# 80 mm AC servo motor with holding brake and encoder

**Who and why**
- Our customer builds belt-driven handling axes and small robots for a large car maker, which reopens prices every year.
- Many of these axes are vertical. They must not drop when power fails.

**Ratings**
- 750 W: 2.39 N m continuous at 3000 rpm, 7.1 N m peak
- Shaft load: 340 N across, acting 24 mm ahead of the mounting face; 98 N along the axis
- With power off, the brake holds the rated torque, with at most 1° of shaft play
- Bearing life 20,000 h at rated speed

**Must fit**
- 80 mm servo frame: spigot 70 h7 x 3 mm, four M6 screws on a 90 mm circle
- Shaft 19 h6 x 40 mm, 6 mm key to DIN 6885, M6 thread in its end
- Existing drive: 220 V three-phase, 3.2 A continuous, 10.3 A peak. It limits the motor's heating by its current.
- Brake supply 24 V DC ±10%
- Incremental feedback, 5000 lines, A B Z U V W, 5 V
- Two leads, at least 150 mm long outside the body, leaving toward the flange, with the customer's 6-way power and brake plug and 15-way signal plug

**Surroundings**
- Air up to 40 °C, continuous rated output, bolted to a 250 x 250 x 6 mm aluminium plate
- Dust and water jets: IP65

**Limits**
- At most 160 mm long behind the mounting face
- Outlets at most 65 mm from the shaft axis, leads excluded
- At most 3.5 kg, as the motor often travels with the axis

**Volume and cost**
- 20,000 a year
- Factory cost at most 95 euro, with encoder and leads, and room to reduce it each year

**Our shop and suppliers**
- We machine, grind, wind, press, test and assemble. Regular suppliers cover castings, forgings, sheet metal, profiles, powder metal, plastics, rubber, springs, electronics, magnets and surface treatment.

# The design

## What the ratings ask of the shaft and the heat path

The belt sets the bearing load. The bearing centres are 103.5 mm apart, and the belt pulls 35.5 mm ahead of the front one. The front bearing therefore carries 340 x 139 / 103.5 = 457 N and the rear one 117 N.

The drive's 3.2 A sets the heat. Each phase has four coils of 0.45 ohm, so the copper loses 3 x 3.2² x 1.8 = 55 W cold, and more when warm. With 40 °C air and a small mounting plate, this body will run hot, so temperature governs the insulation, rubber, grease and encoder.

## Fitting motor, brake and encoder into 160 mm

The order from the front is bearing, stator, brake, rear bearing, encoder. The flange with its neck takes 24 mm, the housing 72, the rear shield 11.5 and the cap 37: 144.5 mm in all.

A distributed winding is the first alternative. Its coils would span 45° and cross each other, and I estimate 18 mm of overhang at each end. Twelve single-tooth coils stay within 7.5 mm. The difference would bring the motor to about 165 mm, so single-tooth coils win. They can also be needle-wound in place, which helps the cost.

## Torque from a 42 mm core

The stator is 75 mm outside, with a 46 mm bore and 120 sheets of 0.35 mm. The magnets reach a radius of 22.25 mm. Peak torque needs a shear of 7.1 / (2π x 0.02225² x 0.042) = 54 kPa in the gap; rated torque needs 18 kPa. I estimate 2.47 N m at 3.2 A and 7.5 N m at 10.3 A with hot magnets, both to be tested.

Each coil has 64 turns of 0.6 mm wire. Epoxy potting carries heat out of the winding and keeps brake dust off it.

Twelve teeth and eight poles cog every 15°. The magnets therefore lie in two rows turned 7.5° against each other, so that the main ripple cancels. A 0.3 mm glass wrap holds them and leaves 0.45 mm of running clearance.

## A brake that opens on a poor 24 V supply

A permanent-magnet brake has almost no play, but it opens only within a band of coil current. Between 26.4 V cold and 21.6 V at 125 °C, the current varies by 1.22 x 1.41 = 1.7 to 1. Too much current can close such a brake again. A spring-applied brake has no upper limit of that kind.

Six springs give 44 N each, 264 N together. They press an armature, a friction disc and a counter plate together. At a friction of 0.35 the torque is 2 x 0.35 x 264 x 0.0241 = 4.5 N m. At a friction of 0.25 with springs 12% weak, it is 2.8 N m. Springs of 38 N would leave 2.4 N m there, and just under the rated 2.39 N m once the disc has worn, so that a vertical axis could drop.

At 21.6 V and 125 °C I calculate that the coil pulls with 380 N over the new gap, 1.4 times the springs' force. A stronger coil would allow more wear, but would heat the encoder.

The disc slides on an 18-tooth hub. Its flanks have 0.1 mm of play at about 14.9 mm radius, and the armature has 0.2 mm on its guides at 29.5 mm. Together that is 0.8°. Three spacers set the 0.2 mm working gap; they are ground in steps of 0.02 mm and picked.

## Holding the shaft where the belt pulls

The front 6204 is the fixed bearing, so the shaft end hardly moves as the body warms. Its outer ring stands 0.2 mm proud and is clamped by a plate; its inner ring sits between a collar and a circlip. These carry the 98 N. The rear 6002 floats under a 50 N wave washer, with an O-ring against creep.

The shaft is C45. In the 19.6 mm grinding relief at the front bearing's shoulder, the belt causes about 15 MPa. With the 98 N and the washer's 50 N along the axis, the front bearing's equivalent load is about 560 N. At a catalogue rating of about 12.8 kN, its calculated life is (12.8 / 0.56)³ x 10⁶ / 180,000 = 66,000 h at 3000 rpm. Grease will fail sooner, so both bearings have polyurea grease and non-contact FKM seals, which add little heat.

## An encoder behind a dusty brake

A bare disc and read head would cost less, but would need a clean chamber and close control of the shaft's run-out. I buy a closed encoder with its own bearings, rated to 120 °C. It sits on a 1:10 taper, and a leaf tether takes up run-out and growth. An M4 thread in its hollow shaft backs it off.

## Shapes that suit 20,000 a year

The cost aim decides the housing. A die-cast tube needs draft: 1° over 72 mm is 1.3 mm a side, all to be machined away. A 6063 extrusion has straight walls and brings the corner channels for the M6 screws with it. Only its ends, stator seat and holes are machined.

The flange, shield and cap have bosses, ribs and pockets, so they are die-cast in A380 with draft and 0.5 mm of stock on machined faces. The flange's corners are turned true to the spigot, and it is held by them to bore the bearing seat.

Sheets, balance rings and brake plates are stamped. The magnet body and hub are sintered, because the coil's pocket and the teeth come from the tool. Hoods, lead clamp, insulators and bobbin are moulded in glass-filled plastic.

## Keeping water out at two leads

O-rings of 1 mm cord seal the housing ends with 20% squeeze. Feet on both outlet hoods stop their 1 mm gaskets at 0.8 mm. Rubber on the hot body is FKM; the gland seal out in its plastic spout is cheaper NBR.

The power lead ends in a right-angle plug under a low hood. Three wires run from its socket to a ring-shaped board that joins the 24 coil ends. Two more go to the brake, and the earth wire passes through the shield to a lug. The encoder's cores lie in a loop inside the cap, so that the cap can be lifted before they are unplugged.

## Building on the shaft

I estimate up to 3.7 kN to press on the rear bearing. Through the front bearing's balls, that would exceed half its 6.55 kN static rating. The bare shaft end therefore stands on the anvil and takes the force.

Rotor and hub come first, then the flange with its bearing, then the housing with its potted stator. The brake slides on and is plugged in before the rear bearing and shield follow. The power lead, encoder and cap follow, then the shaft key and its protective sleeve.

Four screws open the cap for encoder service. Reaching the brake means removing the shield and pulling the rear bearing. The potted winding cannot be repaired.

## Check against the brief

**Output:** 2.39 N m at 3000 rpm and 7.1 N m peak within the drive's currents are to be tested.

**Shaft loads:** met: the belt's 15 MPa, times 4 for notches, is 60 MPa against about 250 MPa endurance in C45. The 98 N is far below the front bearing's static rating.

**Bearing life:** calculated life is met, at 66,000 h in front and over 150,000 h behind (0.18 kN on a 5.6 kN rating), against 20,000 h; grease life in the hot body and the encoder's own bearings are to be worked out with the makers and tested.

**Brake:** holding is met by calculation, and is still to be tested. I calculate 4.5 N m nominal, and 2.8 N m at the worst when new. After 0.06 mm of wear the springs press with 261 N, which at the worst leaves 2 x 0.25 x 0.88 x 261 x 0.0241 = 2.77 N m, 16% over the rated 2.39 N m. Play is 0.8° nominal of the 1° allowed; tolerances for hub, disc and guides have yet to be set to stay within it. Opening at 21.6 V when hot is to be tested; I expect it until wear widens the gap to about 0.26 mm. How many emergency stops that allows must be calculated.

**Mounting, shaft end, feedback and plugs:** met, with a 69.98 x 3 mm spigot (h7), four 6.5 mm holes for M6 screws on 90 mm, a 19 mm shaft 40 mm out with 6 mm key and M6, 5000 lines, and 6 and 15 ways. The customer must still confirm the plugs' type.

**Leads:** met, at about 230 mm for power and 190 mm for the encoder, outside the body, against 150 mm.

**IP65:** to be tested, above all at the two lead seals, where there is more rubber than room: the tightened gland seal has 235 mm³ for 183 mm³ round the lead. It and the lead bush must first be made thinner.

**Heat:** to be tested. I estimate 123 °C in the winding, 108 °C at the housing and 110 °C at the encoder, or 114 °C there with the brake at 26.4 V and a stiff shaft seal. That is only 6 K below the encoder's limit, and the housing is too hot to touch, so its warning label carries the hot-surface sign; the customer has yet to be asked for a guard. There is no temperature sensor; protection rests on the drive.

**Size:** met, at 144.5 of 160 mm long and 58 of 65 mm from the axis at the encoder hood's upper edge.

**Mass:** met, at 2.9 kg nominal; the pieces add up to nearer 3.1 kg, of 3.5 kg allowed.

**Cost:** not costed; quotes must show whether it keeps to 95 euro, and where each year's saving can come from. The extrusion, sintered brake parts, needle-wound coils and NBR gland seal serve it.

**Thin spot:** the housing wall is only 1.5 mm behind the corner channels at the O-rings.

design.py (build123d, millimetres) builds the pieces and their assembly, and ends with product, the parts list, where each made piece names the folder of its shop programs. Its other words: bodies: what moves as one, the first standing still; joins: how the copies of a body hold; joints: a tree, each at 0 in the pose drawn; after: joints that move first; loose: taken away before the rest moves; stops: copies that meet at the end of a range; springs: their two ends; cables: drawn only; order: each copy with the way it comes from, and how far; show: about six seconds of the product at work; stands: false if it is held, hung or bolted down; mounted: what a wall, door or bench holds; in_place: wound, tied or threaded where it sits; carries: the load of its use; yearly: how many are made in a year; spec: the ratings, loads, sizes and flows of such a product; drives: what moves each axis; tools: tool points with their payload. Part 1 of 3:

FILE: design.py
"""80 mm AC servo motor, 750 W, with holding brake and optical encoder."""
import functools
import math

from build123d import *


# Coaxial pieces are built about z: z = 0 is the flange's face, +z runs to the rear, the outlets lie at +x, +y is up.

# Outside of the body
FRAME = 80
FLAT_W = 55  # the four flats between the corner channels
EAR_R = 2
CHANNEL_R = 6.2  # room for the mounting screws
BARREL_D = 79  # floor of the channels
CREASE_R = 1
PLATE_T = 12
PLATE_D, PLATE_CORNER_R = 106, 5  # the corners are turned true to the spigot, and the flange is held by them to bore the bearing's seat
NECK_L = 24
HOUSING_L = 72
SHIELD_L = 11.5
CAP_L = 37
CAP_D = 74
CAP_FOOT, CAP_EAR_R = 6, 3
CAP_EDGE_R = 1.5
TIE_AT = (35.5, 22)  # screws of the end shields, four times round
TIE_SLOT_W, TIE_SLOT_DEEP = 9, 5.5
EAR_CORE_D, FLANGE_CORE_Z, SHIELD_CORE_Z = 5.4, 4.5, 5.5  # cores that thin the ears
TIE_NOTCH_R, TIE_EAR_T = 4.2, 4.5
CAP_SCREW_AT = (20.5, 36)

# Mounting face of the 80 mm servo frame: spigot 70 h7, four M6 on PCD 90
SPIGOT_D, SPIGOT_H = 69.98, 3
MOUNT_PCD, MOUNT_HOLE = 90, 6.5
FACE_RECESS = (21, 32)  # radii

# Casting and moulding
STOCK = 0.5  # on machined faces
DRAFT = 1
SHORT_DRAFT = 1.5
CORE_DRAFT = 2.5
CAST_R = 1
LEAD_IN = 0.5

# ISO metric threads: pitch and clearance hole
PITCH = {2: 0.4, 3: 0.5, 4: 0.7, 6: 1}
CLEAR = {2: 2.4, 3: 3.4, 4: 4.5}

# Spring washers DIN 7980: outside and thickness
WASHER = {3: (5.6, 1), 4: (7, 1.2)}

# Registers between the housing and the end shields, each with an O-ring 74 x 1
REGISTER_D, REGISTER_L, REGISTER_ID = 76, 4, 72
REGISTER_PLAY = 0.03
CORD = 1
GROOVE_D, GROOVE_W, GROOVE_AT = 74.4, 1.4, 1.2
TIE_TAP, TIE_DRILL = 13, 16
EXTRUDED_BORE = 72
BORE_KEYWAY_W, BORE_KEYWAY_R = 4, 37.3  # it takes the ring board's tab

# Bearings 6204 and 6002 (bore, outside, width, inner ring), seal 20 x 35 x 5
FRONT_BEARING = (20, 47, 14, 28.6)
REAR_BEARING = (15, 32, 9, 20.4)
FRONT_BEARING_Z = 4.5
FRONT_BEARING_END = FRONT_BEARING_Z + FRONT_BEARING[2]
FRONT_SEAT_D = FRONT_BEARING[1] - 0.02  # N7
FRONT_NIP = 0.2  # the outer ring stands proud of its seat, so the retainer clamps it
FRONT_BOSS_Z = FRONT_BEARING_END - FRONT_NIP
FRONT_BOSS_D = 54
FLANGE_WEB_Z = 3
FLANGE_RIB_T, FLANGE_RIB_Z = 2.5, 16
SEAL_D, SEAL_OD, SEAL_W, SEAL_Z = 20, 35, 5, -2.5
SEAL_LIP_D, RELIEF_D, RELIEF_DEEP = 31, 41, 0.8
RETAINER_T, RETAINER_D, RETAINER_PCD, RETAINER_LUG = 2, 66, 56, 7
RETAINER_TAP, RETAINER_DRILL = 7.5, 9.5
CIRCLIP_T, CIRCLIP_GROOVE_D, CIRCLIP_GROOVE_W = 1.2, 19, 1.3  # DIN 471, 20 x 1.2
WAVE_OD, WAVE_ID, WAVE_T, WAVE_H = 31.6, 26.4, 0.4, 1.6  # at its working height, where it presses with 50 N

# Stator: 12 teeth, one coil of 64 turns on each, potted
CORE_END = 72.5  # of stator and rotor
SHEET_T, SHEETS = 0.35, 120
STACK_L = SHEET_T * SHEETS
STACK_Z = CORE_END - STACK_L
STATOR_D, STATOR_BORE, STATOR_SHRINK = 75, 46, 0.08
TEETH, TOOTH_W = 12, 5.6
SHOE_AT, YOKE_AT = 24.2, 33.4  # the slot's ends, along a tooth
SLOT_MOUTH, SLOT_R = 2.4, 0.5
STACK_NOTCH_D, STACK_NOTCH_AT, STACK_NOTCHES = 3, 38, 4
LINER_T, LINER_CUFF, LINER_LIP = 0.25, 1, 2.8
INSULATOR_D, INSULATOR_H, INSULATOR_PAD = 71.2, 7.5, 1.8
INSULATOR_BORE, INSULATOR_HORN_W, INSULATOR_HORN_H = 46.2, 9, 5
PEG_PCD, PEG_D, PEG_L, PEG_HOLE = 69, 1.5, 2, 1.6  # two pegs place an insulator on the core
PIN_D, PIN_NOTCH, PIN_ANGLES = 1.8, 2, (90, 210, 300)  # three pins place the ring board, one way only
COIL_GAP = 0.85  # from the middle of the slot: the way of the winding needle
WIRE_D = 0.6
TAIL_AT = (25.8, 2.2)  # the two ends of a coil
BOARD_T = 1.6
RING_BOARD_D, RING_BOARD_ID = 71, 48
RING_BOARD_Z = CORE_END + INSULATOR_H
TAB_W, TAB_R = 3.6, 37
TAIL_HOLE, PHASE_HOLE = 0.9, 1.3
PHASE_PAD_R, PHASE_ANGLES = 33, (-17, 17, 26)
POTTING_D, POTTING_COVER, POTTING_FLAT = 70, 1, 28  # it covers the board up to the flat, beyond which the phase wires are soldered

# Rotor: 8 poles in two skewed rows
POLES, SKEW = 8, 7.5
ROTOR_SHEET_T, ROW_SHEETS = 0.5, 42
ROW_L = ROTOR_SHEET_T * ROW_SHEETS
MAGNET_PLAY = 0.3  # along its row
MAGNET_L = ROW_L - MAGNET_PLAY
CORE_L = 2 * ROW_L
CORE_Z = CORE_END - CORE_L
ROTOR_D, ROTOR_BORE = 38, 19
RIB_W, RIB_H = 1, 0.6
MAGNET_T, MAGNET_EDGE, MAGNET_SPAN, GLUE_LINE = 3.25, 2, 41.4, 0.03
WRAP_T = 0.3
BALANCE_D, BALANCE_BORE, BALANCE_T, BALANCE_PCD, BALANCE_HOLE = 44, 19.2, 1.5, 31, 4

# Brake: spring-applied, 24 V
BRAKE_D, BRAKE_BORE, BRAKE_BODY_L, BRAKE_PLAY = 66, 21, 16.5, 0.06
BRAKE_FLAT = 29  # the wires pass here
BRAKE_BACK_Z = 110
POLE_Z = BRAKE_BACK_Z - BRAKE_BODY_L
AIR_GAP = 0.2
COIL_ROOM = (35, 52, 12)  # inside, outside, depth
BRAKE_PCD = 59
SPACER_ANGLE, SPRING_ANGLE, BRAKE_SCREW_ANGLE = 60, 30, 75
BRAKE_TAP, BRAKE_DRILL = 7.5, 9.5
LEAD_SLOT_W = 4
PUNCH_LAND = 0.2  # the flat that ends a sintered chamfer
SPRINGS, SPRING_D, SPRING_WIRE, SPRING_COILS, SPRING_FREE = 6, 5, 0.9, 11, 19.2  # 44 N each
SPRING_POCKET_D, SPRING_POCKET_DEEP = 5.3, 14
SPRING_L = SPRING_POCKET_DEEP + AIR_GAP
ARMATURE_T, LINING_T, COUNTER_T = 3.8, 3, 2.9
ARMATURE_Z = POLE_Z - AIR_GAP - ARMATURE_T
LINING_Z = ARMATURE_Z - LINING_T
COUNTER_Z = LINING_Z - COUNTER_T
LINING_D, LINING_ID, LINING_RELIEF = 52.4, 44, 0.3
LINING_BOSS_D, LINING_BOSS_L, LINING_LEAD_IN = 37.5, 7, 1.5
COUNTER_D, COUNTER_BORE = 68, 40
SPACER_D, SPACER_BORE, SPACER_EDGE = 5.5, 3.2, 0.2
SPACER_SEAT_D, SPACER_SEAT_DEEP = 5.6, 0.8
SPACER_L = POLE_Z + SPACER_SEAT_DEEP - LINING_Z  # ground in steps of 0.02, and picked to give the gap
GUIDE_W = 5.7
SINK_D = 6.72  # ISO 10642 M3
SPLINES, SPLINE_ROOT_D, SPLINE_TIP_D, SPLINE_W, SPLINE_FLANK, SPLINE_R = 18, 28, 31.5, 3.2, 20, 0.3  # a tooth's width at its root
SPLINE_PLAY = 0.05  # on each flank; with the armature's guides, the braked shaft has 0.8 degrees of play
HUB_L, HUB_NOSE, HUB_BORE, HUB_KEYWAY_W = 14.5, 1.5, 18, 6.05
HUB_Z = CORE_END + BALANCE_T
BOBBIN_WALL, BOBBIN_PLAY, BOBBIN_DRAFT, BOBBIN_L = 1, 0.1, 0.15, 11.8

# Rear shield, from the housing's rear face
SHIELD_Z = NECK_L + HOUSING_L
LEDGE_Z = 8
BRAKE_SEAT_Z = BRAKE_BACK_Z - SHIELD_Z
SHIELD_WEB_Z = 16.7
CAP_REGISTER_D, CAP_REGISTER_PLAY = 71, 0.06
REAR_BEARING_Z = BRAKE_BACK_Z + 0.5
REAR_SEAT_Z = REAR_BEARING_Z + REAR_BEARING[2] + WAVE_H - SHIELD_Z
REAR_BOSS_D, REAR_BOSS_WALL, REAR_BOSS_HOLE, REAR_SEAT_PLAY = 39, 1.8, 22, 0.01
CREEP_CORD, CREEP_GROOVE_D, CREEP_GROOVE_W, CREEP_GROOVE_Z = 1.5, 34.4, 2, 18  # an O-ring 32 x 1.5 keeps the floating ring from turning
POST_D, POST_PCD, POST_ANGLE, POST_Z, POST_RIB_T = 6, 46, 150, 27.5, 4
POST_TAP, POST_DRILL = 7, 8.5
PASSAGE_D, PASSAGE_AT = 6.5, (30, -3.5)  # the earth lug goes through it
WIRE_BUSH = (2.4, 6.9, 2.5, 7.8, 1)  # bore, outside, length, collar, its length
EARTH_AT, EARTH_BOSS_D, EARTH_Z = (22.5, 15.5), 8, 21
LUG_D, LUG_T, LUG_L, LUG_BARREL, EYE_D = 6, 0.7, 11, 3.2, 3.2

# Inside of the cap, which is sealed by an O-ring 71 x 1
CAP_Z = SHIELD_Z + SHIELD_L
CAP_SEAT, CAP_BORE, CAP_END_T = 5.5, 69, 2.2
CAP_GROOVE_D, CAP_GROOVE_DEEP = 73.8, 0.75

# Gaskets of the outlets: the hoods' feet set their squeeze, and a collar lines the hole in the cap
GASKET_T, GASKET_GAP, COLLAR_T = 1, 0.8, 0.9
FOOT_D, FOOT_ROOM_D = 4.2, 4.5

# Shaft: end 19 h6 x 40 with a key to DIN 6885
SHAFT_D, SHAFT_OUT = 19, 40
KEY_ANGLE = 135
KEY_W, KEY_L, KEY_Z = 6, 25, -24
KEYWAY_W, KEYWAY_DEEP, HUB_KEYWAY_DEEP = 5.97, 3.5, 2.8  # P9
HUB_KEY_L, HUB_KEY_Z = 14, HUB_Z + HUB_L / 2
END_TAP, END_DRILL = 20, 24  # M6
COLLAR_D, UNDERCUT_W, UNDERCUT_DEEP = 25, 0.8, 0.2
JOURNAL_FIT, CORE_FIT, HUB_FIT = 0.01, 0.035, -0.03  # over the bores
TAIL_D, TAIL_Z = 12, REAR_BEARING_Z + REAR_BEARING[2] + 1
TAPER_D, TAPER_Z, TAPER_L, TAPER = 9, 122.5, 10.5, 0.1  # 1:10
TAPER_TAP, TAPER_DRILL = 10.5, 13  # M3

# Sleeve over the shaft's end; its bore tapers to 0.3 under the shaft, and grips
SLEEVE_D, SLEEVE_L, SLEEVE_T, SLEEVE_DRAFT = 22.25, 38, 1.45, 0.5
SLEEVE_KEY_W, SLEEVE_KEY_R, SLEEVE_KEY_L = 9.8, 14, 34.8

# Encoder: a closed unit on its own bearings, with a hollow shaft for the 9 mm taper and a leaf tether for two M3 on PCD 46
ENCODER_Z = SHIELD_Z + POST_Z
ENCODER_D, ENCODER_L, ENCODER_LIFT = 38, 17, 0.8
TETHER_T, TETHER_W, TETHER_RING_D = 0.3, 7, 26
QUILL_Z, QUILL_D, QUILL_L, QUILL_END = ENCODER_Z + 1, 14, 13.5, 4  # its end is tapped M4, so a screw backs it off the taper
LOOP_R, LOOP_Z, ENCODER_SOCKET_R = 27, 133, 24  # the cores of the lead lie round the case

# Plugs inside the motor: section of the nose, its length, and the socket's wall
POWER_NOSE, BRAKE_NOSE, ENCODER_NOSE = (6, 7.2, 5, 0.8), (4.6, 2.8, 3.5, 0.7), (11.5, 5, 4, 1)
PLUG_KEY, PLUG_GRIP, PLUG_BACK, CONTACT_PITCH = 1, 0.04, 2.5, 2.5
POWER_SOCKET_H, POWER_SOCKET_L, HOOD_PLUG_L, HOOD_PLUG_H = 3.5, 3.8, 8.4, 7.6
BRAKE_SOCKET_Y, BRAKE_SOCKET_Z, BRAKE_SOCKET_L, BRAKE_SOCKET_FOOT = 3.3, 100, 5.5, 1.5

# Encoder outlet: pad on the cap, hood and gland; x runs forward, z away from the body
OUTLET_Y, OUTLET_Z = 11, 122
PAD_X, PAD_W, PAD_BLEND = 39.8, 20.5, 2.5
PAD_END = OUTLET_Z + 8.7 - CAP_Z
PAD_HOLE, PAD_HOLE_L, PAD_HOLE_DRAFT, PAD_TAP, PAD_DRILL = 10.6, 10, 3, 4.2, 4.8
HOOD_L, HOOD_W, HOOD_STEP = 17, 19.6, 7.6
HOOD_TOP_W, HOOD_H = 13.4, 14.8
HOOD_R, HOOD_EDGE_R, HOOD_TOP_R = 2.5, 1, 2
HOOD_SCREWS = (11.4, 14)
SCALLOP_D = 4.6
HOOD_WALL, HOOD_ROOM_W, SEAL_LAND = 1.8, 7.4, 1.2
SPOUT_Z, SPOUT_COLLAR_D, SPOUT_COLLAR_X, SPOUT_COLLAR_END = 7.8, 13.4, 7.9, 10.7
SPOUT_D, SPOUT_PITCH, SPOUT_END, SPOUT_RELIEF_D, SPOUT_RELIEF_W = 12, 1, 15.5, 10.6, 1.5  # M12 x 1
SPOUT_BORE, CUP_D, CUP_END = 7, 10.4, 19.8  # the cup shuts the seal in, so that it can only swell onto the lead
GLAND_SEAL_D, GLAND_SEAL_BORE, GLAND_SEAL_X, GLAND_SEAL_L, GLAND_SQUEEZE = 8.6, 5.8, 12.5, 7.5, 1
NUT_D, NUT_L, NUT_GRIP_L, NUT_NOSE_D, NUT_X = 15.2, 11.5, 6.4, 12, 11.5
NUT_MOUTH_D, NUT_MOUTH_DEEP = 9, 1
NUT_TAP, NUT_BORE_L, NUT_SEAT = 5.9, 9.2, GLAND_SEAL_X + GLAND_SEAL_L - GLAND_SQUEEZE - NUT_X
RAM_D, RAM_BORE = 8.3, 6.6  # the ring in the nut that presses the seal; it can go 0.8 further
NUT_FLUTES, NUT_FLUTE_D, NUT_FLUTE_DEEP = 24, 1.1, 0.45
ENCODER_LEAD_D = 6

# Power outlet
POWER_Z = 84.5
POWER_HOLE, POWER_TAP, POWER_DRILL = 10, 3.3, 3.9
POWER_REAR, POWER_FRONT, POWER_W, POWER_STEP = -8, 10, 21, 6.5
POWER_TOP_W, POWER_SHOULDER, POWER_CROWN_W, POWER_H = 13, 12.4, 9, 13.6
POWER_SCREW_X, POWER_SCREW_Y = (-5.5, 13.5), 8
POWER_POST_D, CLAMP_EAR_T, CLAMP_SEAM = 5.4, 2.1, 0.3
SNOUT_D, SNOUT_Z, SNOUT_END = 12.8, POWER_STEP, 16.5
POWER_LEAD_D = 7.5
POWER_ROOM_END, BUSH_X, SNOUT_BORE = 6.2, 7, 9.5
LEAD_BUSH = (7.3, 9.8, 3, 10.2, 5.3)  # its thin end seals in the hood, and the clamp squeezes its thick end onto the jacket

# Labels, drawn without their print: (along the axis, across, z of the middle, place across)
LABEL_T = 0.1
NAMEPLATE = (34, 43, 42.5, 0)
WARNING = (56, 20, 63.5, -6.5)
DOT_D, DOT_Z, DOT_X = 13, 25.5, -14
STICKER_W, STICKER_Z, STICKER_FROM, STICKER_SPAN = 11.5, 123, 66, 62

# Plugs on the leads: 4.14 mm pitch, keyed and latched
PLUG_L, PLUG_PITCH, PLUG_WALL = 23.7, 4.14, 0.75


def slope(degrees):
    return math.tan(math.radians(degrees))


def polar(radius, degrees):
    return radius * math.cos(math.radians(degrees)), radius * math.sin(math.radians(degrees))


def four_times(x, y):
    return [(x, y), (-y, x), (-x, -y), (y, -x)]


def on_circle(diameter, count, start=0):
    return [polar(diameter / 2, start + 360 * k / count) for k in range(count)]


def half_section(*corners):
    """A section to revolve about z, from corners (r, z) or (r, z, fillet)."""
    with BuildSketch() as section:
        with BuildLine():
            Polyline(*[c[:2] for c in corners], close=True)
        make_face()
        for r, z, radius in (c for c in corners if len(c) == 3):
            fillet(section.vertices().sort_by_distance((r, z, 0))[0], radius)
    return Plane.XZ * section.sketch


def tapped_hole(d, thread, drilled):
    """A blind tapped hole that enters at z = 0 and runs toward +z."""
    core = (d - PITCH[d]) / 2
    with BuildPart() as hole:
        revolve(half_section((0, 0), (d / 2, 0), (d / 2, thread), (core, thread), (core, drilled), (0, drilled + core * slope(20))), Axis.Z)
    return hole.part


def body_section(z=0, ear=EAR_R):
    """Outline of the body: four flats, and a channel down each corner."""
    with BuildSketch() as section:
        Rectangle(FRAME, FLAT_W)
        Rectangle(FLAT_W, FRAME)
        fillet([v for v in section.vertices() if max(abs(v.X), abs(v.Y)) > FLAT_W / 2 + 1], ear)
        with PolarLocations(MOUNT_PCD / 2, 4, 45):
            Circle(CHANNEL_R, mode=Mode.SUBTRACT)
        Circle(BARREL_D / 2)
        fillet([v for v in section.vertices() if max(abs(v.X), abs(v.Y)) < FRAME / 2 - ear - 0.1], CREASE_R)
    return Plane.XY.offset(z) * section.sketch


def register_outline(z, way):
    """Corners of a register and its O-ring groove, from its shoulder at z to its tip."""
    r, root = (REGISTER_D - REGISTER_PLAY) / 2, GROOVE_D / 2
    steps = [(r, 0), (r, GROOVE_AT), (root, GROOVE_AT), (root, GROOVE_AT + GROOVE_W), (r, GROOVE_AT + GROOVE_W), (r, REGISTER_L - LEAD_IN), (r - LEAD_IN, REGISTER_L)]
    return [(radius, z + way * along) for radius, along in steps]


# ---------------------------------------------------------------- body

def tie_slots():
    """The room for the heads of the front tie screws."""
    with BuildPart() as slots:
        with BuildSketch(Plane.XY.offset(-STOCK)):
            with PolarLocations(0, 4):
                with Locations((TIE_AT[0] + TIE_SLOT_W / 2, TIE_AT[1])):
                    SlotCenterToCenter(TIE_SLOT_W, TIE_SLOT_W)
        extrude(amount=TIE_SLOT_DEEP + STOCK, taper=CORE_DRAFT)
    return slots.part


@functools.cache
def flange_casting():
    face, front, end, boss = -STOCK, -SPIGOT_H - STOCK, NECK_L + REGISTER_L + STOCK, FRONT_BOSS_Z + STOCK
    seat, lip, relief, lean = FRONT_BEARING[1] / 2 - 0.25, SEAL_Z + SEAL_W - STOCK, FRONT_BEARING_Z - RELIEF_DEEP, slope(CORE_DRAFT)
    with BuildPart() as casting:
        with BuildSketch(Plane.XY.offset(face)) as plate:
            Rectangle(FRAME, FRAME)
            Circle(PLATE_D / 2 + STOCK, mode=Mode.INTERSECT)
            fillet(plate.vertices(), PLATE_CORNER_R)
        extrude(amount=PLATE_T + STOCK, taper=DRAFT)
        extrude(body_section(face), amount=NECK_L + 2 * STOCK, taper=DRAFT)
        # spigot and register
        revolve(half_section((0, 0), (SPIGOT_D / 2 + 2, 0), (SPIGOT_D / 2 + 2, face), (SPIGOT_D / 2 + 0.6, face, CAST_R), (SPIGOT_D / 2 + 0.4, front), (0, front)), Axis.Z)
        revolve(half_section((0, NECK_L), (REGISTER_D / 2 + 0.6, NECK_L), (REGISTER_D / 2 + 0.35, end), (0, end)), Axis.Z)
        # recess in the spigot, and the room round the bearing's boss
        inner, outer = FACE_RECESS
        revolve(half_section((inner, front), (inner + 0.4, face, CAST_R), (outer - 0.4, face, CAST_R), (outer, front)), Axis.Z, mode=Mode.SUBTRACT)
        revolve(half_section(
            (0, end), (0, boss), (FRONT_BOSS_D / 2, boss), (FRONT_BOSS_D / 2 + lean * (boss - FLANGE_WEB_Z), FLANGE_WEB_Z, 1.5),
            (REGISTER_ID / 2 - lean * (end - FLANGE_WEB_Z), FLANGE_WEB_Z, 1.5), (REGISTER_ID / 2, end)), Axis.Z, mode=Mode.SUBTRACT)
        # lugs for the retainer's screws, each tied to the wall by a rib
        with BuildSketch(Plane.XY.offset(FLANGE_WEB_Z - 1)):
            with PolarLocations(RETAINER_PCD / 2, 4, 45):
                Circle(RETAINER_LUG / 2 + 0.4)
        extrude(amount=boss - FLANGE_WEB_Z + 1, taper=CORE_DRAFT)
        with BuildSketch(Plane.XY.offset(FLANGE_WEB_Z - 1)):
            with PolarLocations(RETAINER_PCD / 2 + 5, 4, 45):
                Rectangle(8, FLANGE_RIB_T + 0.6)
        extrude(amount=FLANGE_RIB_Z - FLANGE_WEB_Z + 1, taper=CORE_DRAFT)
        # cored seats of the seal and the bearing
        revolve(half_section(
            (0, front), (SEAL_OD / 2 - 0.3, front), (SEAL_OD / 2 - 0.75, lip, CAST_R), (SEAL_LIP_D / 2 - 0.6, lip), (SEAL_LIP_D / 2 - 0.4, relief),
            (RELIEF_D / 2 - 0.3, relief), (RELIEF_D / 2 + 0.1, FRONT_BEARING_Z + 0.3), (seat - lean * FRONT_BEARING[2], FRONT_BEARING_Z + 0.3, CAST_R), (seat, boss), (0, boss)), Axis.Z, mode=Mode.SUBTRACT)
        # cored holes for the mounting and tie screws, and a core in each ear that has no screw
        with Locations(*[(x, y, face) for x, y in on_circle(MOUNT_PCD, 4, 45)]):
            Cone(MOUNT_HOLE / 2 - 0.25, MOUNT_HOLE / 2 - 0.85, PLATE_T + STOCK, align=(Align.CENTER, Align.CENTER, Align.MIN), mode=Mode.SUBTRACT)
        with Locations(*[(x, y, TIE_SLOT_DEEP) for x, y in four_times(*TIE_AT)]):
            Cone(CLEAR[4] / 2 - 0.75, CLEAR[4] / 2 - 0.1, NECK_L + STOCK - TIE_SLOT_DEEP, align=(Align.CENTER, Align.CENTER, Align.MIN), mode=Mode.SUBTRACT)
        with Locations(*[(x, -y, FLANGE_CORE_Z) for x, y in four_times(*TIE_AT)]):
            Cone(EAR_CORE_D / 2 - 0.75, EAR_CORE_D / 2, NECK_L + STOCK - FLANGE_CORE_Z, align=(Align.CENTER, Align.CENTER, Align.MIN), mode=Mode.SUBTRACT)
        add(tie_slots(), mode=Mode.SUBTRACT)
    return casting.part


def make_front_flange():
    far, end, lip = FRAME, NECK_L + REGISTER_L, SEAL_Z + SEAL_W
    spigot, seal, seat = SPIGOT_D / 2, SEAL_OD / 2, FRONT_SEAT_D / 2
    with BuildPart() as flange:
        add(flange_casting())
        # turned: corners; face and spigot; register; seats of the seal and the bearing
        Cylinder(PLATE_D / 2, FRAME, mode=Mode.INTERSECT)
        revolve(half_section((0, -SPIGOT_H - 2), (far, -SPIGOT_H - 2), (far, 0), (spigot, 0), (spigot, LEAD_IN - SPIGOT_H), (spigot - LEAD_IN, -SPIGOT_H), (0, -SPIGOT_H)), Axis.Z, mode=Mode.SUBTRACT)
        revolve(half_section((far, NECK_L), *register_outline(NECK_L, 1), (0, end), (0, end + 2), (far, end + 2)), Axis.Z, mode=Mode.SUBTRACT)
        revolve(half_section(
            (0, -SPIGOT_H), (seal + LEAD_IN, -SPIGOT_H), (seal, LEAD_IN - SPIGOT_H), (seal, lip), (SEAL_LIP_D / 2, lip), (SEAL_LIP_D / 2, FRONT_BEARING_Z),
            (seat, FRONT_BEARING_Z), (seat, FRONT_BOSS_Z - LEAD_IN), (seat + LEAD_IN, FRONT_BOSS_Z),
            (RETAINER_D / 2, FRONT_BOSS_Z), (RETAINER_D / 2, NECK_L), (0, NECK_L)), Axis.Z, mode=Mode.SUBTRACT)
        with BuildSketch():
            with PolarLocations(MOUNT_PCD / 2, 4, 45):
                Circle(MOUNT_HOLE / 2)
        extrude(amount=PLATE_T, mode=Mode.SUBTRACT)
        with BuildSketch():
            with Locations(*four_times(*TIE_AT)):
                Circle(CLEAR[4] / 2)
        extrude(amount=NECK_L, mode=Mode.SUBTRACT)
        with Locations(*[Location((x, y, FRONT_BOSS_Z), (180, 0, 0)) for x, y in on_circle(RETAINER_PCD, 4, 45)]):
            add(tapped_hole(3, RETAINER_TAP, RETAINER_DRILL), mode=Mode.SUBTRACT)
    return flange.part


def power_screws():
    return [(x, y) for x in POWER_SCREW_X for y in (-POWER_SCREW_Y, POWER_SCREW_Y)]


def housing_bore():
    """The hollow of the extrusion."""
    with BuildSketch() as bore:
        Circle(EXTRUDED_BORE / 2)
        RectangleRounded(BORE_KEYWAY_R, BORE_KEYWAY_W, 0.5, align=(Align.MAX, Align.CENTER))
    return bore.sketch


def make_housing():
    register, deep, shoulder, side = REGISTER_D / 2, REGISTER_L + 0.5, CORE_END - NECK_L, side_plane(FRAME / 2, 0, POWER_Z - NECK_L)
    with BuildPart() as housing:
        extrude(body_section(), amount=HOUSING_L)
        extrude(housing_bore(), amount=HOUSING_L, mode=Mode.SUBTRACT)
        revolve(half_section(
            (0, 0), (register + 0.3, 0), (register, 0.8), (register, deep), (STATOR_D / 2, deep + LEAD_IN), (STATOR_D / 2, shoulder), (STATOR_BORE / 2, shoulder),
            (STATOR_BORE / 2, HOUSING_L - deep), (register, HOUSING_L - deep), (register, HOUSING_L - 0.8), (register + 0.3, HOUSING_L), (0, HOUSING_L)), Axis.Z, mode=Mode.SUBTRACT)
        with Locations(*four_times(*TIE_AT), *[Location((x, y, HOUSING_L), (180, 0, 0)) for x, y in four_times(*TIE_AT)]):
            add(tapped_hole(4, TIE_TAP, TIE_DRILL), mode=Mode.SUBTRACT)
        # hole for the power socket; the hood's rear screws have blind holes, and the stator closes those of its front screws
        with BuildSketch(side):
            Circle(POWER_HOLE / 2)
            with Locations(*power_screws()[2:]):
                Circle(1)
        extrude(amount=-FRAME / 8, mode=Mode.SUBTRACT)
        with Locations(side):
            with Locations(*[Location((x, y, 0), (180, 0, 0)) for x, y in power_screws()[:2]]):
                add(tapped_hole(2, POWER_TAP, POWER_DRILL), mode=Mode.SUBTRACT)
    return housing.part


@functools.cache
def shield_casting():
    face, tip, back, lean = -STOCK, -REGISTER_L - STOCK, SHIELD_L + STOCK, slope(CORE_DRAFT)
    seat, floor, end = REAR_BEARING[1] / 2 - 0.25, REAR_SEAT_Z - STOCK, REAR_SEAT_Z + REAR_BOSS_WALL
    brake = BRAKE_SEAT_Z - STOCK
    with BuildPart() as casting:
        extrude(body_section(face), amount=back - face, taper=SHORT_DRAFT)
        # notches for the heads of the tie screws
        with BuildSketch(Plane.XY.offset(TIE_EAR_T)):
            with PolarLocations(0, 4):
                with Locations((TIE_AT[0] - TIE_NOTCH_R + 8, TIE_AT[1] - TIE_NOTCH_R + 6.5)):
                    RectangleRounded(16, 13, TIE_NOTCH_R)
        extrude(amount=back - TIE_EAR_T, taper=-CORE_DRAFT, mode=Mode.SUBTRACT)
        # both registers, the web and the bearing's boss
        revolve(half_section(
            (0, tip), (REGISTER_D / 2 + 0.35, tip), (REGISTER_D / 2 + 0.6, face), (CAP_REGISTER_D / 2 + 0.6, face), (CAP_REGISTER_D / 2 + 0.6, back),
            (CAP_REGISTER_D / 2 + 0.35, SHIELD_WEB_Z), (REAR_BOSS_D / 2 + 0.4, SHIELD_WEB_Z, CAST_R), (REAR_BOSS_D / 2, end, CAST_R), (0, end)), Axis.Z)
        # posts for the encoder's tether, each tied to the boss by a rib, and the earth boss
        with Locations(*[(x, y, SHIELD_WEB_Z) for x, y in on_circle(POST_PCD, 2, POST_ANGLE)]):
            Cone(POST_D / 2 + 0.4, POST_D / 2, POST_Z + STOCK - SHIELD_WEB_Z, align=(Align.CENTER, Align.CENTER, Align.MIN))
        with BuildSketch(Plane.XY.offset(SHIELD_WEB_Z)):
            Rectangle(POST_PCD, POST_RIB_T + 0.6, rotation=POST_ANGLE)
        extrude(amount=end - CAST_R - SHIELD_WEB_Z, taper=SHORT_DRAFT)
        with Locations((*EARTH_AT, SHIELD_WEB_Z)):
            Cone(EARTH_BOSS_D / 2 + 0.3, EARTH_BOSS_D / 2, EARTH_Z + STOCK - SHIELD_WEB_Z, align=(Align.CENTER, Align.CENTER, Align.MIN))
        # room for the brake, and the cored seat of the bearing
        revolve(half_section(
            (0, tip), (REGISTER_ID / 2, tip), (REGISTER_ID / 2 - 0.65, LEDGE_Z, CAST_R), (BRAKE_D / 2 - 0.3, LEDGE_Z), (BRAKE_D / 2 - 0.65, brake, CAST_R),
            (seat, brake), (seat - lean * (floor - brake), floor, CAST_R), (REAR_BOSS_HOLE / 2, floor), (REAR_BOSS_HOLE / 2 - 0.3, end), (0, end)), Axis.Z, mode=Mode.SUBTRACT)
        # cores under the cap's screws, and the passage for the earth wire
        with Locations(*[(x, y, face) for x, y in four_times(*CAP_SCREW_AT)]):
            Cone(EAR_CORE_D / 2 - 0.1, EAR_CORE_D / 2 - 0.5, SHIELD_CORE_Z - face, align=(Align.CENTER, Align.CENTER, Align.MIN), mode=Mode.SUBTRACT)
        with Locations((*PASSAGE_AT, LEDGE_Z - 1)):
            Cone(PASSAGE_D / 2 + 0.5, PASSAGE_D / 2, SHIELD_WEB_Z - LEDGE_Z + 1, align=(Align.CENTER, Align.CENTER, Align.MIN), mode=Mode.SUBTRACT)
    return casting.part


def make_rear_shield():
    far, spigot, brake, seat = FRAME, (CAP_REGISTER_D - CAP_REGISTER_PLAY) / 2, BRAKE_D / 2, (REAR_BEARING[1] + REAR_SEAT_PLAY) / 2
    with BuildPart() as shield:
        add(shield_casting())
        # turned: register; seats of the brake and the bearing; register of the cap; tops of the posts
        revolve(half_section((far, 0), *register_outline(0, -1), (0, -REGISTER_L), (0, -REGISTER_L - 2), (far, -REGISTER_L - 2)), Axis.Z, mode=Mode.SUBTRACT)
        revolve(half_section(
            (0, LEDGE_Z), (brake + LEAD_IN, LEDGE_Z), (brake, LEDGE_Z + LEAD_IN), (brake, BRAKE_SEAT_Z), (seat + LEAD_IN, BRAKE_SEAT_Z),
            (seat, BRAKE_SEAT_Z + LEAD_IN), (seat, REAR_SEAT_Z), (0, REAR_SEAT_Z)), Axis.Z, mode=Mode.SUBTRACT)
        with Locations((0, 0, CREEP_GROOVE_Z)):
            Cylinder(CREEP_GROOVE_D / 2, CREEP_GROOVE_W, align=(Align.CENTER, Align.CENTER, Align.MIN), mode=Mode.SUBTRACT)
        revolve(half_section(
            (far, SHIELD_L), (spigot, SHIELD_L), (spigot, SHIELD_WEB_Z - LEAD_IN), (spigot - LEAD_IN, SHIELD_WEB_Z),
            (spigot - LEAD_IN, POST_Z), (0, POST_Z), (0, POST_Z + 2), (far, POST_Z + 2)), Axis.Z, mode=Mode.SUBTRACT)
        with BuildSketch():
            with Locations(*four_times(*TIE_AT)):
                Circle(CLEAR[4] / 2)
            with Locations(*four_times(*CAP_SCREW_AT)):
                Circle(1.5)
            with PolarLocations(BRAKE_PCD / 2, 3, BRAKE_SCREW_ANGLE):
                Circle(CLEAR[3] / 2)
        extrude(amount=SHIELD_WEB_Z, mode=Mode.SUBTRACT)
        with Locations(*[Location((x, y, POST_Z), (180, 0, 0)) for x, y in on_circle(POST_PCD, 2, POST_ANGLE)]):
            add(tapped_hole(3, POST_TAP, POST_DRILL), mode=Mode.SUBTRACT)
        with Locations((*EARTH_AT, EARTH_Z)):
            Cylinder(EARTH_BOSS_D / 2 + 0.5, 2 * STOCK, align=(Align.CENTER, Align.CENTER, Align.MIN), mode=Mode.SUBTRACT)  # bare metal for the lug
            Hole(1.5, EARTH_Z - LEDGE_Z)
    return shield.part


def side_plane(x, y, z):
    """A plane on the side of the outlets: its x runs forward, its z away from the body."""
    return Plane(origin=(x, y, z), x_dir=(0, 0, -1), z_dir=(1, 0, 0))


def hood_screws():
    return [(x * HOOD_SCREWS[0] / 2, y * HOOD_SCREWS[1] / 2) for x in (-1, 1) for y in (-1, 1)]


def cap_radius(z):
    return CAP_D / 2 - (z - CAP_FOOT) * slope(SHORT_DRAFT)


def cap_room():
    """The inside of the cap, as cast."""
    roof = CAP_L - CAP_END_T
    return half_section(
        (0, -STOCK), (CAP_REGISTER_D / 2 - 0.3, -STOCK), (CAP_REGISTER_D / 2 - 0.6, CAP_SEAT - STOCK), (CAP_BORE / 2, CAP_SEAT - STOCK),
        (CAP_BORE / 2 - (roof - CAP_SEAT) * slope(2), roof, CAP_EDGE_R), (0, roof))


@functools.cache
def cap_casting():
    root = CAP_FOOT - 1
    with BuildPart() as casting:
        revolve(half_section((0, root), (cap_radius(root), root), (cap_radius(CAP_L), CAP_L, CAP_EDGE_R), (0, CAP_L)), Axis.Z)
        # pad for the encoder's outlet, blended into the barrel
        with BuildSketch(Plane.YZ.offset(PAD_X)) as outline:
            with Locations((OUTLET_Y, root)):
                Trapezoid(PAD_W + 0.8, PAD_END - root, 90 - SHORT_DRAFT, align=(Align.CENTER, Align.MIN))
            fillet(outline.vertices().group_by(Axis.Y)[-1], HOOD_R)
        extrude(amount=-PAD_X / 2)
        fillet([e for e in casting.edges(Select.NEW) if root + 1 < e.center().Z < PAD_END + 0.1], PAD_BLEND)
        extrude(body_section(-STOCK, CAP_EAR_R), amount=CAP_FOOT + STOCK, taper=SHORT_DRAFT)
        fillet([e for e in casting.edges(Select.NEW) if abs(e.center().Z - CAP_FOOT) < 0.01 and e.length > CAP_D], CAST_R)
        revolve(cap_room(), Axis.Z, mode=Mode.SUBTRACT)
        with Locations(side_plane(PAD_X, OUTLET_Y, OUTLET_Z - CAP_Z)):
            Cone(PAD_HOLE / 2 - (PAD_HOLE_L + 2) * slope(PAD_HOLE_DRAFT), PAD_HOLE / 2, PAD_HOLE_L + 2, align=(Align.CENTER, Align.CENTER, Align.MAX), mode=Mode.SUBTRACT)
        with Locations(*[(x, y, -STOCK) for x, y in four_times(*CAP_SCREW_AT)]):
            Cone(CLEAR[3] / 2 + 0.4, CLEAR[3] / 2, CAP_FOOT + STOCK, align=(Align.CENTER, Align.CENTER, Align.MIN), mode=Mode.SUBTRACT)
    return casting.part


def make_encoder_cap():
    register, groove = CAP_REGISTER_D / 2, CAP_GROOVE_D / 2
    with BuildPart() as cap:
        add(cap_casting())
        revolve(half_section(
            (0, -2), (FRAME, -2), (FRAME, 0), (groove, 0), (groove, CAP_GROOVE_DEEP), (register + 0.15, CAP_GROOVE_DEEP), (register, CAP_GROOVE_DEEP + LEAD_IN),
            (register, CAP_SEAT), (0, CAP_SEAT)), Axis.Z, mode=Mode.SUBTRACT)
        with Locations(side_plane(PAD_X, OUTLET_Y, OUTLET_Z - CAP_Z)):
            with Locations(*[Location((x, y, 0), (180, 0, 0)) for x, y in hood_screws()]):
                add(tapped_hole(2, PAD_TAP, PAD_DRILL), mode=Mode.SUBTRACT)
    return cap.part


# ---------------------------------------------------------------- outlets

def hood_shell(rear, front, *tiers):
    """A hood's outside, from tiers (width, height, radius of the edge): a low plinth that takes the screws, and a narrower back over the lead."""
    with BuildPart() as shell:
        for wide, high, edge in tiers:
            with BuildPart() as tier:
                with BuildSketch():
                    with Locations(((rear + front) / 2, 0)):
                        RectangleRounded(front - rear, wide, HOOD_R)
                extrude(amount=high, taper=DRAFT)
                fillet(tier.edges().group_by(Axis.Z)[-1], edge)
    return shell.part


def hood_room(*tiers):
    """A hood's inside, from pockets (start, end, width, height of the outside over it)."""
    with BuildPart() as room:
        for start, end, wide, high in tiers:
            with BuildPart() as tier:
                with BuildSketch():
                    with Locations(((start + end) / 2, 0)):
                        RectangleRounded(end - start, wide, 1.2)
                extrude(amount=high - HOOD_WALL, taper=DRAFT)
                fillet(tier.edges().group_by(Axis.Z)[-1], 0.8)
    return room.part


def encoder_hood_room():
    end, wing = HOOD_L / 2 - HOOD_WALL, (HOOD_SCREWS[0] - FOOT_ROOM_D) / 2 - SEAL_LAND
    return hood_room((-end, end, HOOD_ROOM_W, HOOD_H), (-wing, wing, HOOD_W - 2 * HOOD_WALL, HOOD_STEP))


def power_hood_room():
    wing, core = POWER_SCREW_X[0] + FOOT_ROOM_D / 2 + SEAL_LAND, (POWER_W - SNOUT_BORE) / 2 - 2 * HOOD_WALL + 0.4
    with BuildPart() as room:
        add(hood_room(
            (POWER_REAR + HOOD_WALL, POWER_ROOM_END - 0.5, POWER_CROWN_W - 2 * HOOD_WALL, POWER_H),
            (-HOOD_PLUG_L / 2 - 0.4, POWER_ROOM_END, POWER_TOP_W - 2 * HOOD_WALL, POWER_SHOULDER), (wing, POWER_ROOM_END - 0.5, POWER_W - 2 * HOOD_WALL, POWER_STEP)))
        # cores that thin the plinth beside the bush
        with GridLocations(0, POWER_W - 2 * HOOD_WALL - core - 0.4, 1, 2):
            add(hood_room((0, POWER_FRONT - HOOD_WALL, core, POWER_STEP - 0.2)))
    return room.part


def hood_feet(screws):
    with BuildPart() as feet:
        with Locations(*screws):
            Cone(FOOT_D / 2 - 0.02, FOOT_D / 2, GASKET_GAP, align=(Align.CENTER, Align.CENTER, Align.MAX))
    return feet.part


def forward(height):
    """Turns a shape revolved about z so that it lies along a hood's x, at that height."""
    return Location((0, 0, height), (0, 90, 0))


def encoder_hood_moulding():
    wall = HOOD_L / 2 - HOOD_WALL
    with BuildPart() as hood:
        add(hood_shell(-HOOD_L / 2, HOOD_L / 2, (HOOD_W, HOOD_STEP, HOOD_EDGE_R), (HOOD_TOP_W, HOOD_H, HOOD_TOP_R)))
        with Locations(*[(x, y, HOOD_STEP) for x, y in hood_screws()]):
            Cone(SCALLOP_D / 2, SCALLOP_D / 2 + 0.2, HOOD_H - HOOD_STEP, align=(Align.CENTER, Align.CENTER, Align.MIN), mode=Mode.SUBTRACT)
        # spout for the gland nut
        revolve(forward(SPOUT_Z) * half_section(
            (0, SPOUT_COLLAR_X), (SPOUT_COLLAR_D / 2, SPOUT_COLLAR_X), (SPOUT_COLLAR_D / 2 - 0.05, SPOUT_COLLAR_END), (SPOUT_D / 2, SPOUT_COLLAR_END),
            (SPOUT_D / 2, SPOUT_END - LEAD_IN), (SPOUT_D / 2 - LEAD_IN, SPOUT_END), (CUP_D / 2 + 0.05, SPOUT_END), (CUP_D / 2, CUP_END), (0, CUP_END)), Axis((0, 0, SPOUT_Z), (1, 0, 0)))
        add(encoder_hood_room(), mode=Mode.SUBTRACT)
        revolve(forward(SPOUT_Z) * half_section(
            (0, wall - 2), (SPOUT_BORE / 2 - 0.1, wall - 2), (SPOUT_BORE / 2, GLAND_SEAL_X), (GLAND_SEAL_D / 2 - 0.1, GLAND_SEAL_X),
            (GLAND_SEAL_D / 2 - 0.02, CUP_END), (0, CUP_END)), Axis((0, 0, SPOUT_Z), (1, 0, 0)), mode=Mode.SUBTRACT)
        add(hood_feet(hood_screws()))
        with Locations(*[(x, y, -GASKET_GAP) for x, y in hood_screws()]):
            Cone(CLEAR[2] / 2, CLEAR[2] / 2 - 0.08, HOOD_STEP + GASKET_GAP, align=(Align.CENTER, Align.CENTER, Align.MIN), mode=Mode.SUBTRACT)
    return hood.part


def make_encoder_hood():
    with BuildPart() as hood:
        add(encoder_hood_moulding())
        with Locations(forward(SPOUT_Z) * Pos(0, 0, SPOUT_COLLAR_END)):
            add(tube(SPOUT_RELIEF_D, SPOUT_COLLAR_D, SPOUT_RELIEF_W), mode=Mode.SUBTRACT)  # run-out of the thread, which is cut rather than moulded
    return hood.part


def nut_moulding():
    lean, core, mouth = NUT_GRIP_L * slope(DRAFT), (SPOUT_D - SPOUT_PITCH) / 2, NUT_L - NUT_MOUTH_DEEP
    with BuildPart() as nut:
        revolve(half_section(
            (core + 0.1, 0), (NUT_D / 2, 0), (NUT_D / 2 - lean, NUT_GRIP_L), (NUT_D / 2 - 0.6, NUT_GRIP_L), (NUT_NOSE_D / 2, NUT_L, 0.4),
            (NUT_MOUTH_D / 2 + 0.1, NUT_L), (NUT_MOUTH_D / 2, mouth), (RAM_BORE / 2 + 0.05, mouth), (RAM_BORE / 2, NUT_SEAT),
            (RAM_D / 2 - 0.05, NUT_SEAT), (RAM_D / 2, NUT_BORE_L), (core, NUT_BORE_L)), Axis.Z)
        with PolarLocations((NUT_D + NUT_FLUTE_D) / 2 - NUT_FLUTE_DEEP, NUT_FLUTES):
            Cone(NUT_FLUTE_D / 2, NUT_FLUTE_D / 2 + lean, NUT_GRIP_L, align=(Align.CENTER, Align.CENTER, Align.MIN), mode=Mode.SUBTRACT)
    return nut.part


def make_gland_nut():
    with BuildPart() as nut:
        add(nut_moulding())
        Cylinder(SPOUT_D / 2, NUT_TAP, align=(Align.CENTER, Align.CENTER, Align.MIN), mode=Mode.SUBTRACT)
    return nut.part


def make_gland_seal():
    with BuildPart() as seal:
        revolve(half_section(
            (GLAND_SEAL_BORE / 2, 0), (GLAND_SEAL_D / 2 - 0.3, 0), (GLAND_SEAL_D / 2, LEAD_IN), (GLAND_SEAL_D / 2, GLAND_SEAL_L), (GLAND_SEAL_BORE / 2, GLAND_SEAL_L)), Axis.Z)
    return seal.part


def make_power_hood():
    lead, bore, cradle = POWER_LEAD_D / 2, SNOUT_BORE / 2, POWER_FRONT - HOOD_R - 0.5
    with BuildPart() as hood:
        add(hood_shell(POWER_REAR, POWER_FRONT, (POWER_W, POWER_STEP, HOOD_EDGE_R), (POWER_TOP_W, POWER_SHOULDER, HOOD_EDGE_R), (POWER_CROWN_W, POWER_H, HOOD_EDGE_R)))
        with Locations(*[(x, y, POWER_STEP) for x, y in power_screws()[:2]]):
            Cone(SCALLOP_D / 2, SCALLOP_D / 2 + 0.2, POWER_H - POWER_STEP, align=(Align.CENTER, Align.CENTER, Align.MIN), mode=Mode.SUBTRACT)
        # cradle under the lead's clamp, with a screw post on each side
        with BuildSketch():
            with Locations((cradle, 0)):
                Rectangle(SNOUT_END - cradle, SNOUT_D, align=(Align.MIN, Align.CENTER))
        extrude(amount=SNOUT_Z, taper=DRAFT)
        with Locations(*power_screws()[2:]):
            Cone(POWER_POST_D / 2 + 0.1, POWER_POST_D / 2, SNOUT_Z, align=(Align.CENTER, Align.CENTER, Align.MIN))
        add(power_hood_room(), mode=Mode.SUBTRACT)
        revolve(forward(SNOUT_Z) * half_section(
            (0, POWER_ROOM_END - 2), (lead + 0.1, POWER_ROOM_END - 2), (lead + 0.15, BUSH_X), (bore - 0.1, BUSH_X), (bore, SNOUT_END), (0, SNOUT_END)),
            Axis((0, 0, SNOUT_Z), (1, 0, 0)), mode=Mode.SUBTRACT)
        add(hood_feet(power_screws()))
        with Locations(*[(x, y, -GASKET_GAP) for x, y in power_screws()]):
            Cone(CLEAR[2] / 2, CLEAR[2] / 2 - 0.09, SNOUT_Z + GASKET_GAP, align=(Align.CENTER, Align.CENTER, Align.MIN), mode=Mode.SUBTRACT)
    return hood.part


def make_lead_clamp():
    """The saddle that the hood's front screws draw down on the bush; its lip keeps the bush in. The origin lies between the screws, on the lead's axis."""
    rear, front = POWER_FRONT + CLAMP_SEAM - POWER_SCREW_X[1], SNOUT_END - POWER_SCREW_X[1]
    lip, screws = BUSH_X + LEAD_BUSH[2] + LEAD_BUSH[4] - POWER_SCREW_X[1], [(0, -POWER_SCREW_Y), (0, POWER_SCREW_Y)]
    with BuildPart() as clamp:
        with BuildSketch():
            with Locations((rear, 0)):
                Rectangle(front - rear, 2 * SNOUT_D, align=(Align.MIN, Align.CENTER))
        extrude(amount=SNOUT_D, taper=DRAFT)
        Cylinder(SNOUT_D / 2, SNOUT_D, rotation=(0, 90, 0), mode=Mode.INTERSECT)
        with BuildSketch():
            SlotCenterToCenter(2 * POWER_SCREW_Y, POWER_POST_D, rotation=90)
        extrude(amount=CLAMP_EAR_T, taper=DRAFT)
        revolve(forward(0) * half_section(
            (0, rear), (SNOUT_BORE / 2, rear), (SNOUT_BORE / 2, lip), (POWER_LEAD_D / 2 + 0.1, lip), (POWER_LEAD_D / 2 + 0.4, front), (0, front)), Axis.X, mode=Mode.SUBTRACT)
        with Locations(*[(x, y, CLAMP_EAR_T) for x, y in screws]):
            Cone(SCALLOP_D / 2 - 0.1, SCALLOP_D / 2, SNOUT_D / 2, align=(Align.CENTER, Align.CENTER, Align.MIN), mode=Mode.SUBTRACT)
        with Locations(*screws):
            Cone(CLEAR[2] / 2, CLEAR[2] / 2 - 0.04, CLAMP_EAR_T, align=(Align.CENTER, Align.CENTER, Align.MIN), mode=Mode.SUBTRACT)
    return clamp.part


def bush(bore, outside, length, collar, collar_length):
    end = length + collar_length
    with BuildPart() as part:
        revolve(half_section(
            (bore / 2, 0), (outside / 2 - 0.2, 0), (outside / 2, LEAD_IN), (outside / 2, length), (collar / 2, length), (collar / 2, end, LEAD_IN), (bore / 2, end)), Axis.Z)
    return part.part


def make_lead_bush():
    return bush(*LEAD_BUSH)


def make_wire_bush():
    return bush(*WIRE_BUSH)


def gasket_outline(rear, front, width, screws):
    """Each corner is open for a foot of the hood."""
    with BuildSketch() as outline:
        with Locations(((rear + front) / 2, 0)):
            Rectangle(front - rear, width)
        with Locations(*[(x + math.copysign(FOOT_D, x) / 2, y + math.copysign(FOOT_D, y) / 2) for x, y in screws]):
            RectangleRounded(FOOT_ROOM_D + FOOT_D, FOOT_ROOM_D + FOOT_D, FOOT_ROOM_D / 2, mode=Mode.SUBTRACT)
    return outline.sketch

def make_encoder_gasket():
    """It lies on z = 0, and its collar hangs into the hole."""
    mouth = PAD_HOLE / 2 - 0.05
    tip = mouth - PAD_HOLE_L * slope(PAD_HOLE_DRAFT)
    with BuildPart() as gasket:
        extrude(gasket_outline(-HOOD_L / 2, HOOD_L / 2, HOOD_W, hood_screws()), amount=GASKET_T)
        Cone(tip, mouth, PAD_HOLE_L, align=(Align.CENTER, Align.CENTER, Align.MAX))
        revolve(half_section((0, -PAD_HOLE_L), (tip - COLLAR_T, -PAD_HOLE_L), (mouth - COLLAR_T, GASKET_T, LEAD_IN), (mouth, GASKET_T), (0, GASKET_T + 1)), Axis.Z, mode=Mode.SUBTRACT)
    return gasket.part


def make_power_gasket():
    with BuildPart() as gasket:
        with BuildSketch():
            add(gasket_outline(POWER_REAR, SNOUT_END, POWER_W, power_screws()))
            RectangleRounded(*[side + 0.6 for side in socket_size(POWER_NOSE)], 0.8, mode=Mode.SUBTRACT)
        extrude(amount=GASKET_T)
    return gasket.part


# ---------------------------------------------------------------- stator

HALF_PITCH = 180 / TEETH


def in_slot(along, across):
    """A point given along and across a tooth, seen from the next slot, whose middle is the x axis."""
    x, y = polar(along, -HALF_PITCH)
    dx, dy = polar(across, 90 - HALF_PITCH)
    return x + dx, y + dy


def slot_corners():
    """One slot about the x axis, from inside the bore: (x, y, radius)."""
    shoe = (SHOE_AT - SLOT_MOUTH / 2 * math.sin(math.radians(HALF_PITCH))) / math.cos(math.radians(HALF_PITCH))
    side = [(STATOR_BORE / 2 - 1.5, -SLOT_MOUTH / 2, 0), (shoe, -SLOT_MOUTH / 2, 0), (*in_slot(SHOE_AT, TOOTH_W / 2), SLOT_R), (*in_slot(YOKE_AT, TOOTH_W / 2), SLOT_R)]
    return [*side, (YOKE_AT / math.cos(math.radians(HALF_PITCH)), 0, SLOT_R), *[(x, -y, r) for x, y, r in reversed(side)]]


def stator_section():
    with BuildSketch() as slot:
        Polygon(*[c[:2] for c in slot_corners()], align=None)
        fillet([v for v in slot.vertices() if v.X > SHOE_AT + 1 or abs(v.Y) > SLOT_MOUTH], SLOT_R)
    with BuildSketch() as section:
        Circle((STATOR_D + STATOR_SHRINK) / 2)
        Circle(STATOR_BORE / 2, mode=Mode.SUBTRACT)
        with PolarLocations(0, TEETH, HALF_PITCH):
            add(slot.sketch, mode=Mode.SUBTRACT)
    return section.sketch


def make_stator_sheet():
    with BuildPart() as sheet:
        with BuildSketch():
            add(stator_section())
            with PolarLocations(STACK_NOTCH_AT, STACK_NOTCHES, 360 / TEETH):
                Circle(STACK_NOTCH_D / 2, mode=Mode.SUBTRACT)
            with PolarLocations(PEG_PCD / 2, 2):
                Circle(PEG_HOLE / 2, mode=Mode.SUBTRACT)
        extrude(amount=SHEET_T)
    return sheet.part


def liner_corners(inset):
    """The line that a slot liner follows, so far off the iron."""
    side = [in_slot(SHOE_AT + inset, TOOTH_W / 2 + LINER_LIP), in_slot(SHOE_AT + inset, TOOTH_W / 2 + inset), in_slot(YOKE_AT - inset, TOOTH_W / 2 + inset)]
    return [*side, ((YOKE_AT - inset) / math.cos(math.radians(HALF_PITCH)), 0), *[(x, -y) for x, y in reversed(side)]]


def make_slot_liner():
    outside, inside = liner_corners(0), liner_corners(LINER_T)
    with BuildPart() as liner:
        with BuildSketch():
            with BuildLine():
                FilletPolyline(*outside, radius=SLOT_R)
                FilletPolyline(*inside, radius=SLOT_R - LINER_T)
                Line(outside[0], inside[0])
                Line(outside[-1], inside[-1])
            make_face()
        extrude(amount=STACK_L + 2 * LINER_CUFF)
    return liner.part


def make_end_insulator():
    lean = INSULATOR_H * slope(0.5)
    with BuildPart() as tooth:
        with BuildSketch(Plane.YZ.offset(SHOE_AT - 0.3)) as pad:
            Trapezoid(TOOTH_W, INSULATOR_PAD, 88, align=(Align.CENTER, Align.MIN))
            fillet(pad.vertices().group_by(Axis.Y)[-1], 0.7)
        extrude(amount=YOKE_AT - SHOE_AT + 1)
        # the horn that keeps the coil off the rotor
        with BuildSketch():
            with Locations(((INSULATOR_BORE / 2 + SHOE_AT) / 2, 0)):
                Rectangle(SHOE_AT - INSULATOR_BORE / 2, INSULATOR_HORN_W)
        extrude(amount=INSULATOR_HORN_H, taper=0.6)
    with BuildPart() as insulator:
        Cone(INSULATOR_D / 2, INSULATOR_D / 2 - 1.2 * lean, INSULATOR_H, align=(Align.CENTER, Align.CENTER, Align.MIN))
        with BuildSketch():
            RegularPolygon(YOKE_AT, TEETH, major_radius=False, rotation=HALF_PITCH)
        extrude(amount=INSULATOR_H, taper=-0.6, mode=Mode.SUBTRACT)
        with PolarLocations(0, TEETH):
            add(tooth.part)
        with PolarLocations(PEG_PCD / 2, 2):
            Cone(PEG_D / 2 - 0.15, PEG_D / 2, PEG_L, align=(Align.CENTER, Align.CENTER, Align.MAX))
        with Locations(*[(*polar(PEG_PCD / 2, angle), INSULATOR_H) for angle in PIN_ANGLES]):
            Cone(PIN_D / 2, PIN_D / 2 - 0.25, BOARD_T + POTTING_COVER, align=(Align.CENTER, Align.CENTER, Align.MIN))
    return insulator.part


def coil_core():
    """What a coil is wound on: width, length and corner of a tooth with its liners and pads."""
    return TOOTH_W + 2 * LINER_T, STACK_L + 2 * INSULATOR_PAD, 0.8


def coil_envelope():
    """The outside of a coil, with both its ends; z = 0 is the middle of the core."""
    wide, long, corner = coil_core()
    with BuildPart() as envelope:
        for along in (SHOE_AT + LINER_T + 0.1, YOKE_AT - LINER_T - 0.1):
            build = along * slope(HALF_PITCH) - COIL_GAP - wide / 2
            with BuildSketch(Plane.YZ.offset(along)):
                RectangleRounded(wide + 2 * build, long + 2 * build, corner + build)
        loft(ruled=True)
        with BuildSketch(Plane.XY.offset(long / 2 + 1)):
            with Locations(TAIL_AT, (TAIL_AT[0], -TAIL_AT[1])):
                Circle(WIRE_D / 2)
        extrude(amount=INSULATOR_H - INSULATOR_PAD + BOARD_T - 0.5)
    return envelope.part


def make_stator_coil():
    """64 turns round one tooth; with its enamel the wire fills 66% of the 32.4 mm2 on each side."""
    with BuildPart() as coil:
        add(coil_envelope())
        with BuildSketch(Plane.YZ):
            RectangleRounded(*coil_core())
        extrude(amount=YOKE_AT, mode=Mode.SUBTRACT)
    return coil.part


def phase_pads():
    return [polar(PHASE_PAD_R, angle) for angle in PHASE_ANGLES]


def ring_board_outline():
    """The tab runs in the housing's keyway, which turns the phase pads to the power socket."""
    with BuildSketch() as outline:
        Circle(RING_BOARD_D / 2)
        Rectangle(TAB_R, TAB_W, align=(Align.MAX, Align.CENTER))
        fillet([v for v in outline.vertices() if v.X < 0], 0.7)
        with Locations(*[Location(polar((PEG_PCD + PIN_NOTCH) / 2, angle), angle) for angle in PIN_ANGLES]):
            SlotCenterToCenter(PIN_NOTCH, PIN_NOTCH, mode=Mode.SUBTRACT)
        Circle(RING_BOARD_ID / 2, mode=Mode.SUBTRACT)
    return outline.sketch


def make_ring_board():
    with BuildPart() as board:
        with BuildSketch():
            add(ring_board_outline())
            with PolarLocations(0, TEETH):
                with Locations(TAIL_AT, (TAIL_AT[0], -TAIL_AT[1])):
                    Circle(TAIL_HOLE / 2, mode=Mode.SUBTRACT)
            with Locations(*phase_pads()):
                Circle(PHASE_HOLE / 2, mode=Mode.SUBTRACT)
        extrude(amount=BOARD_T)
    return board.part
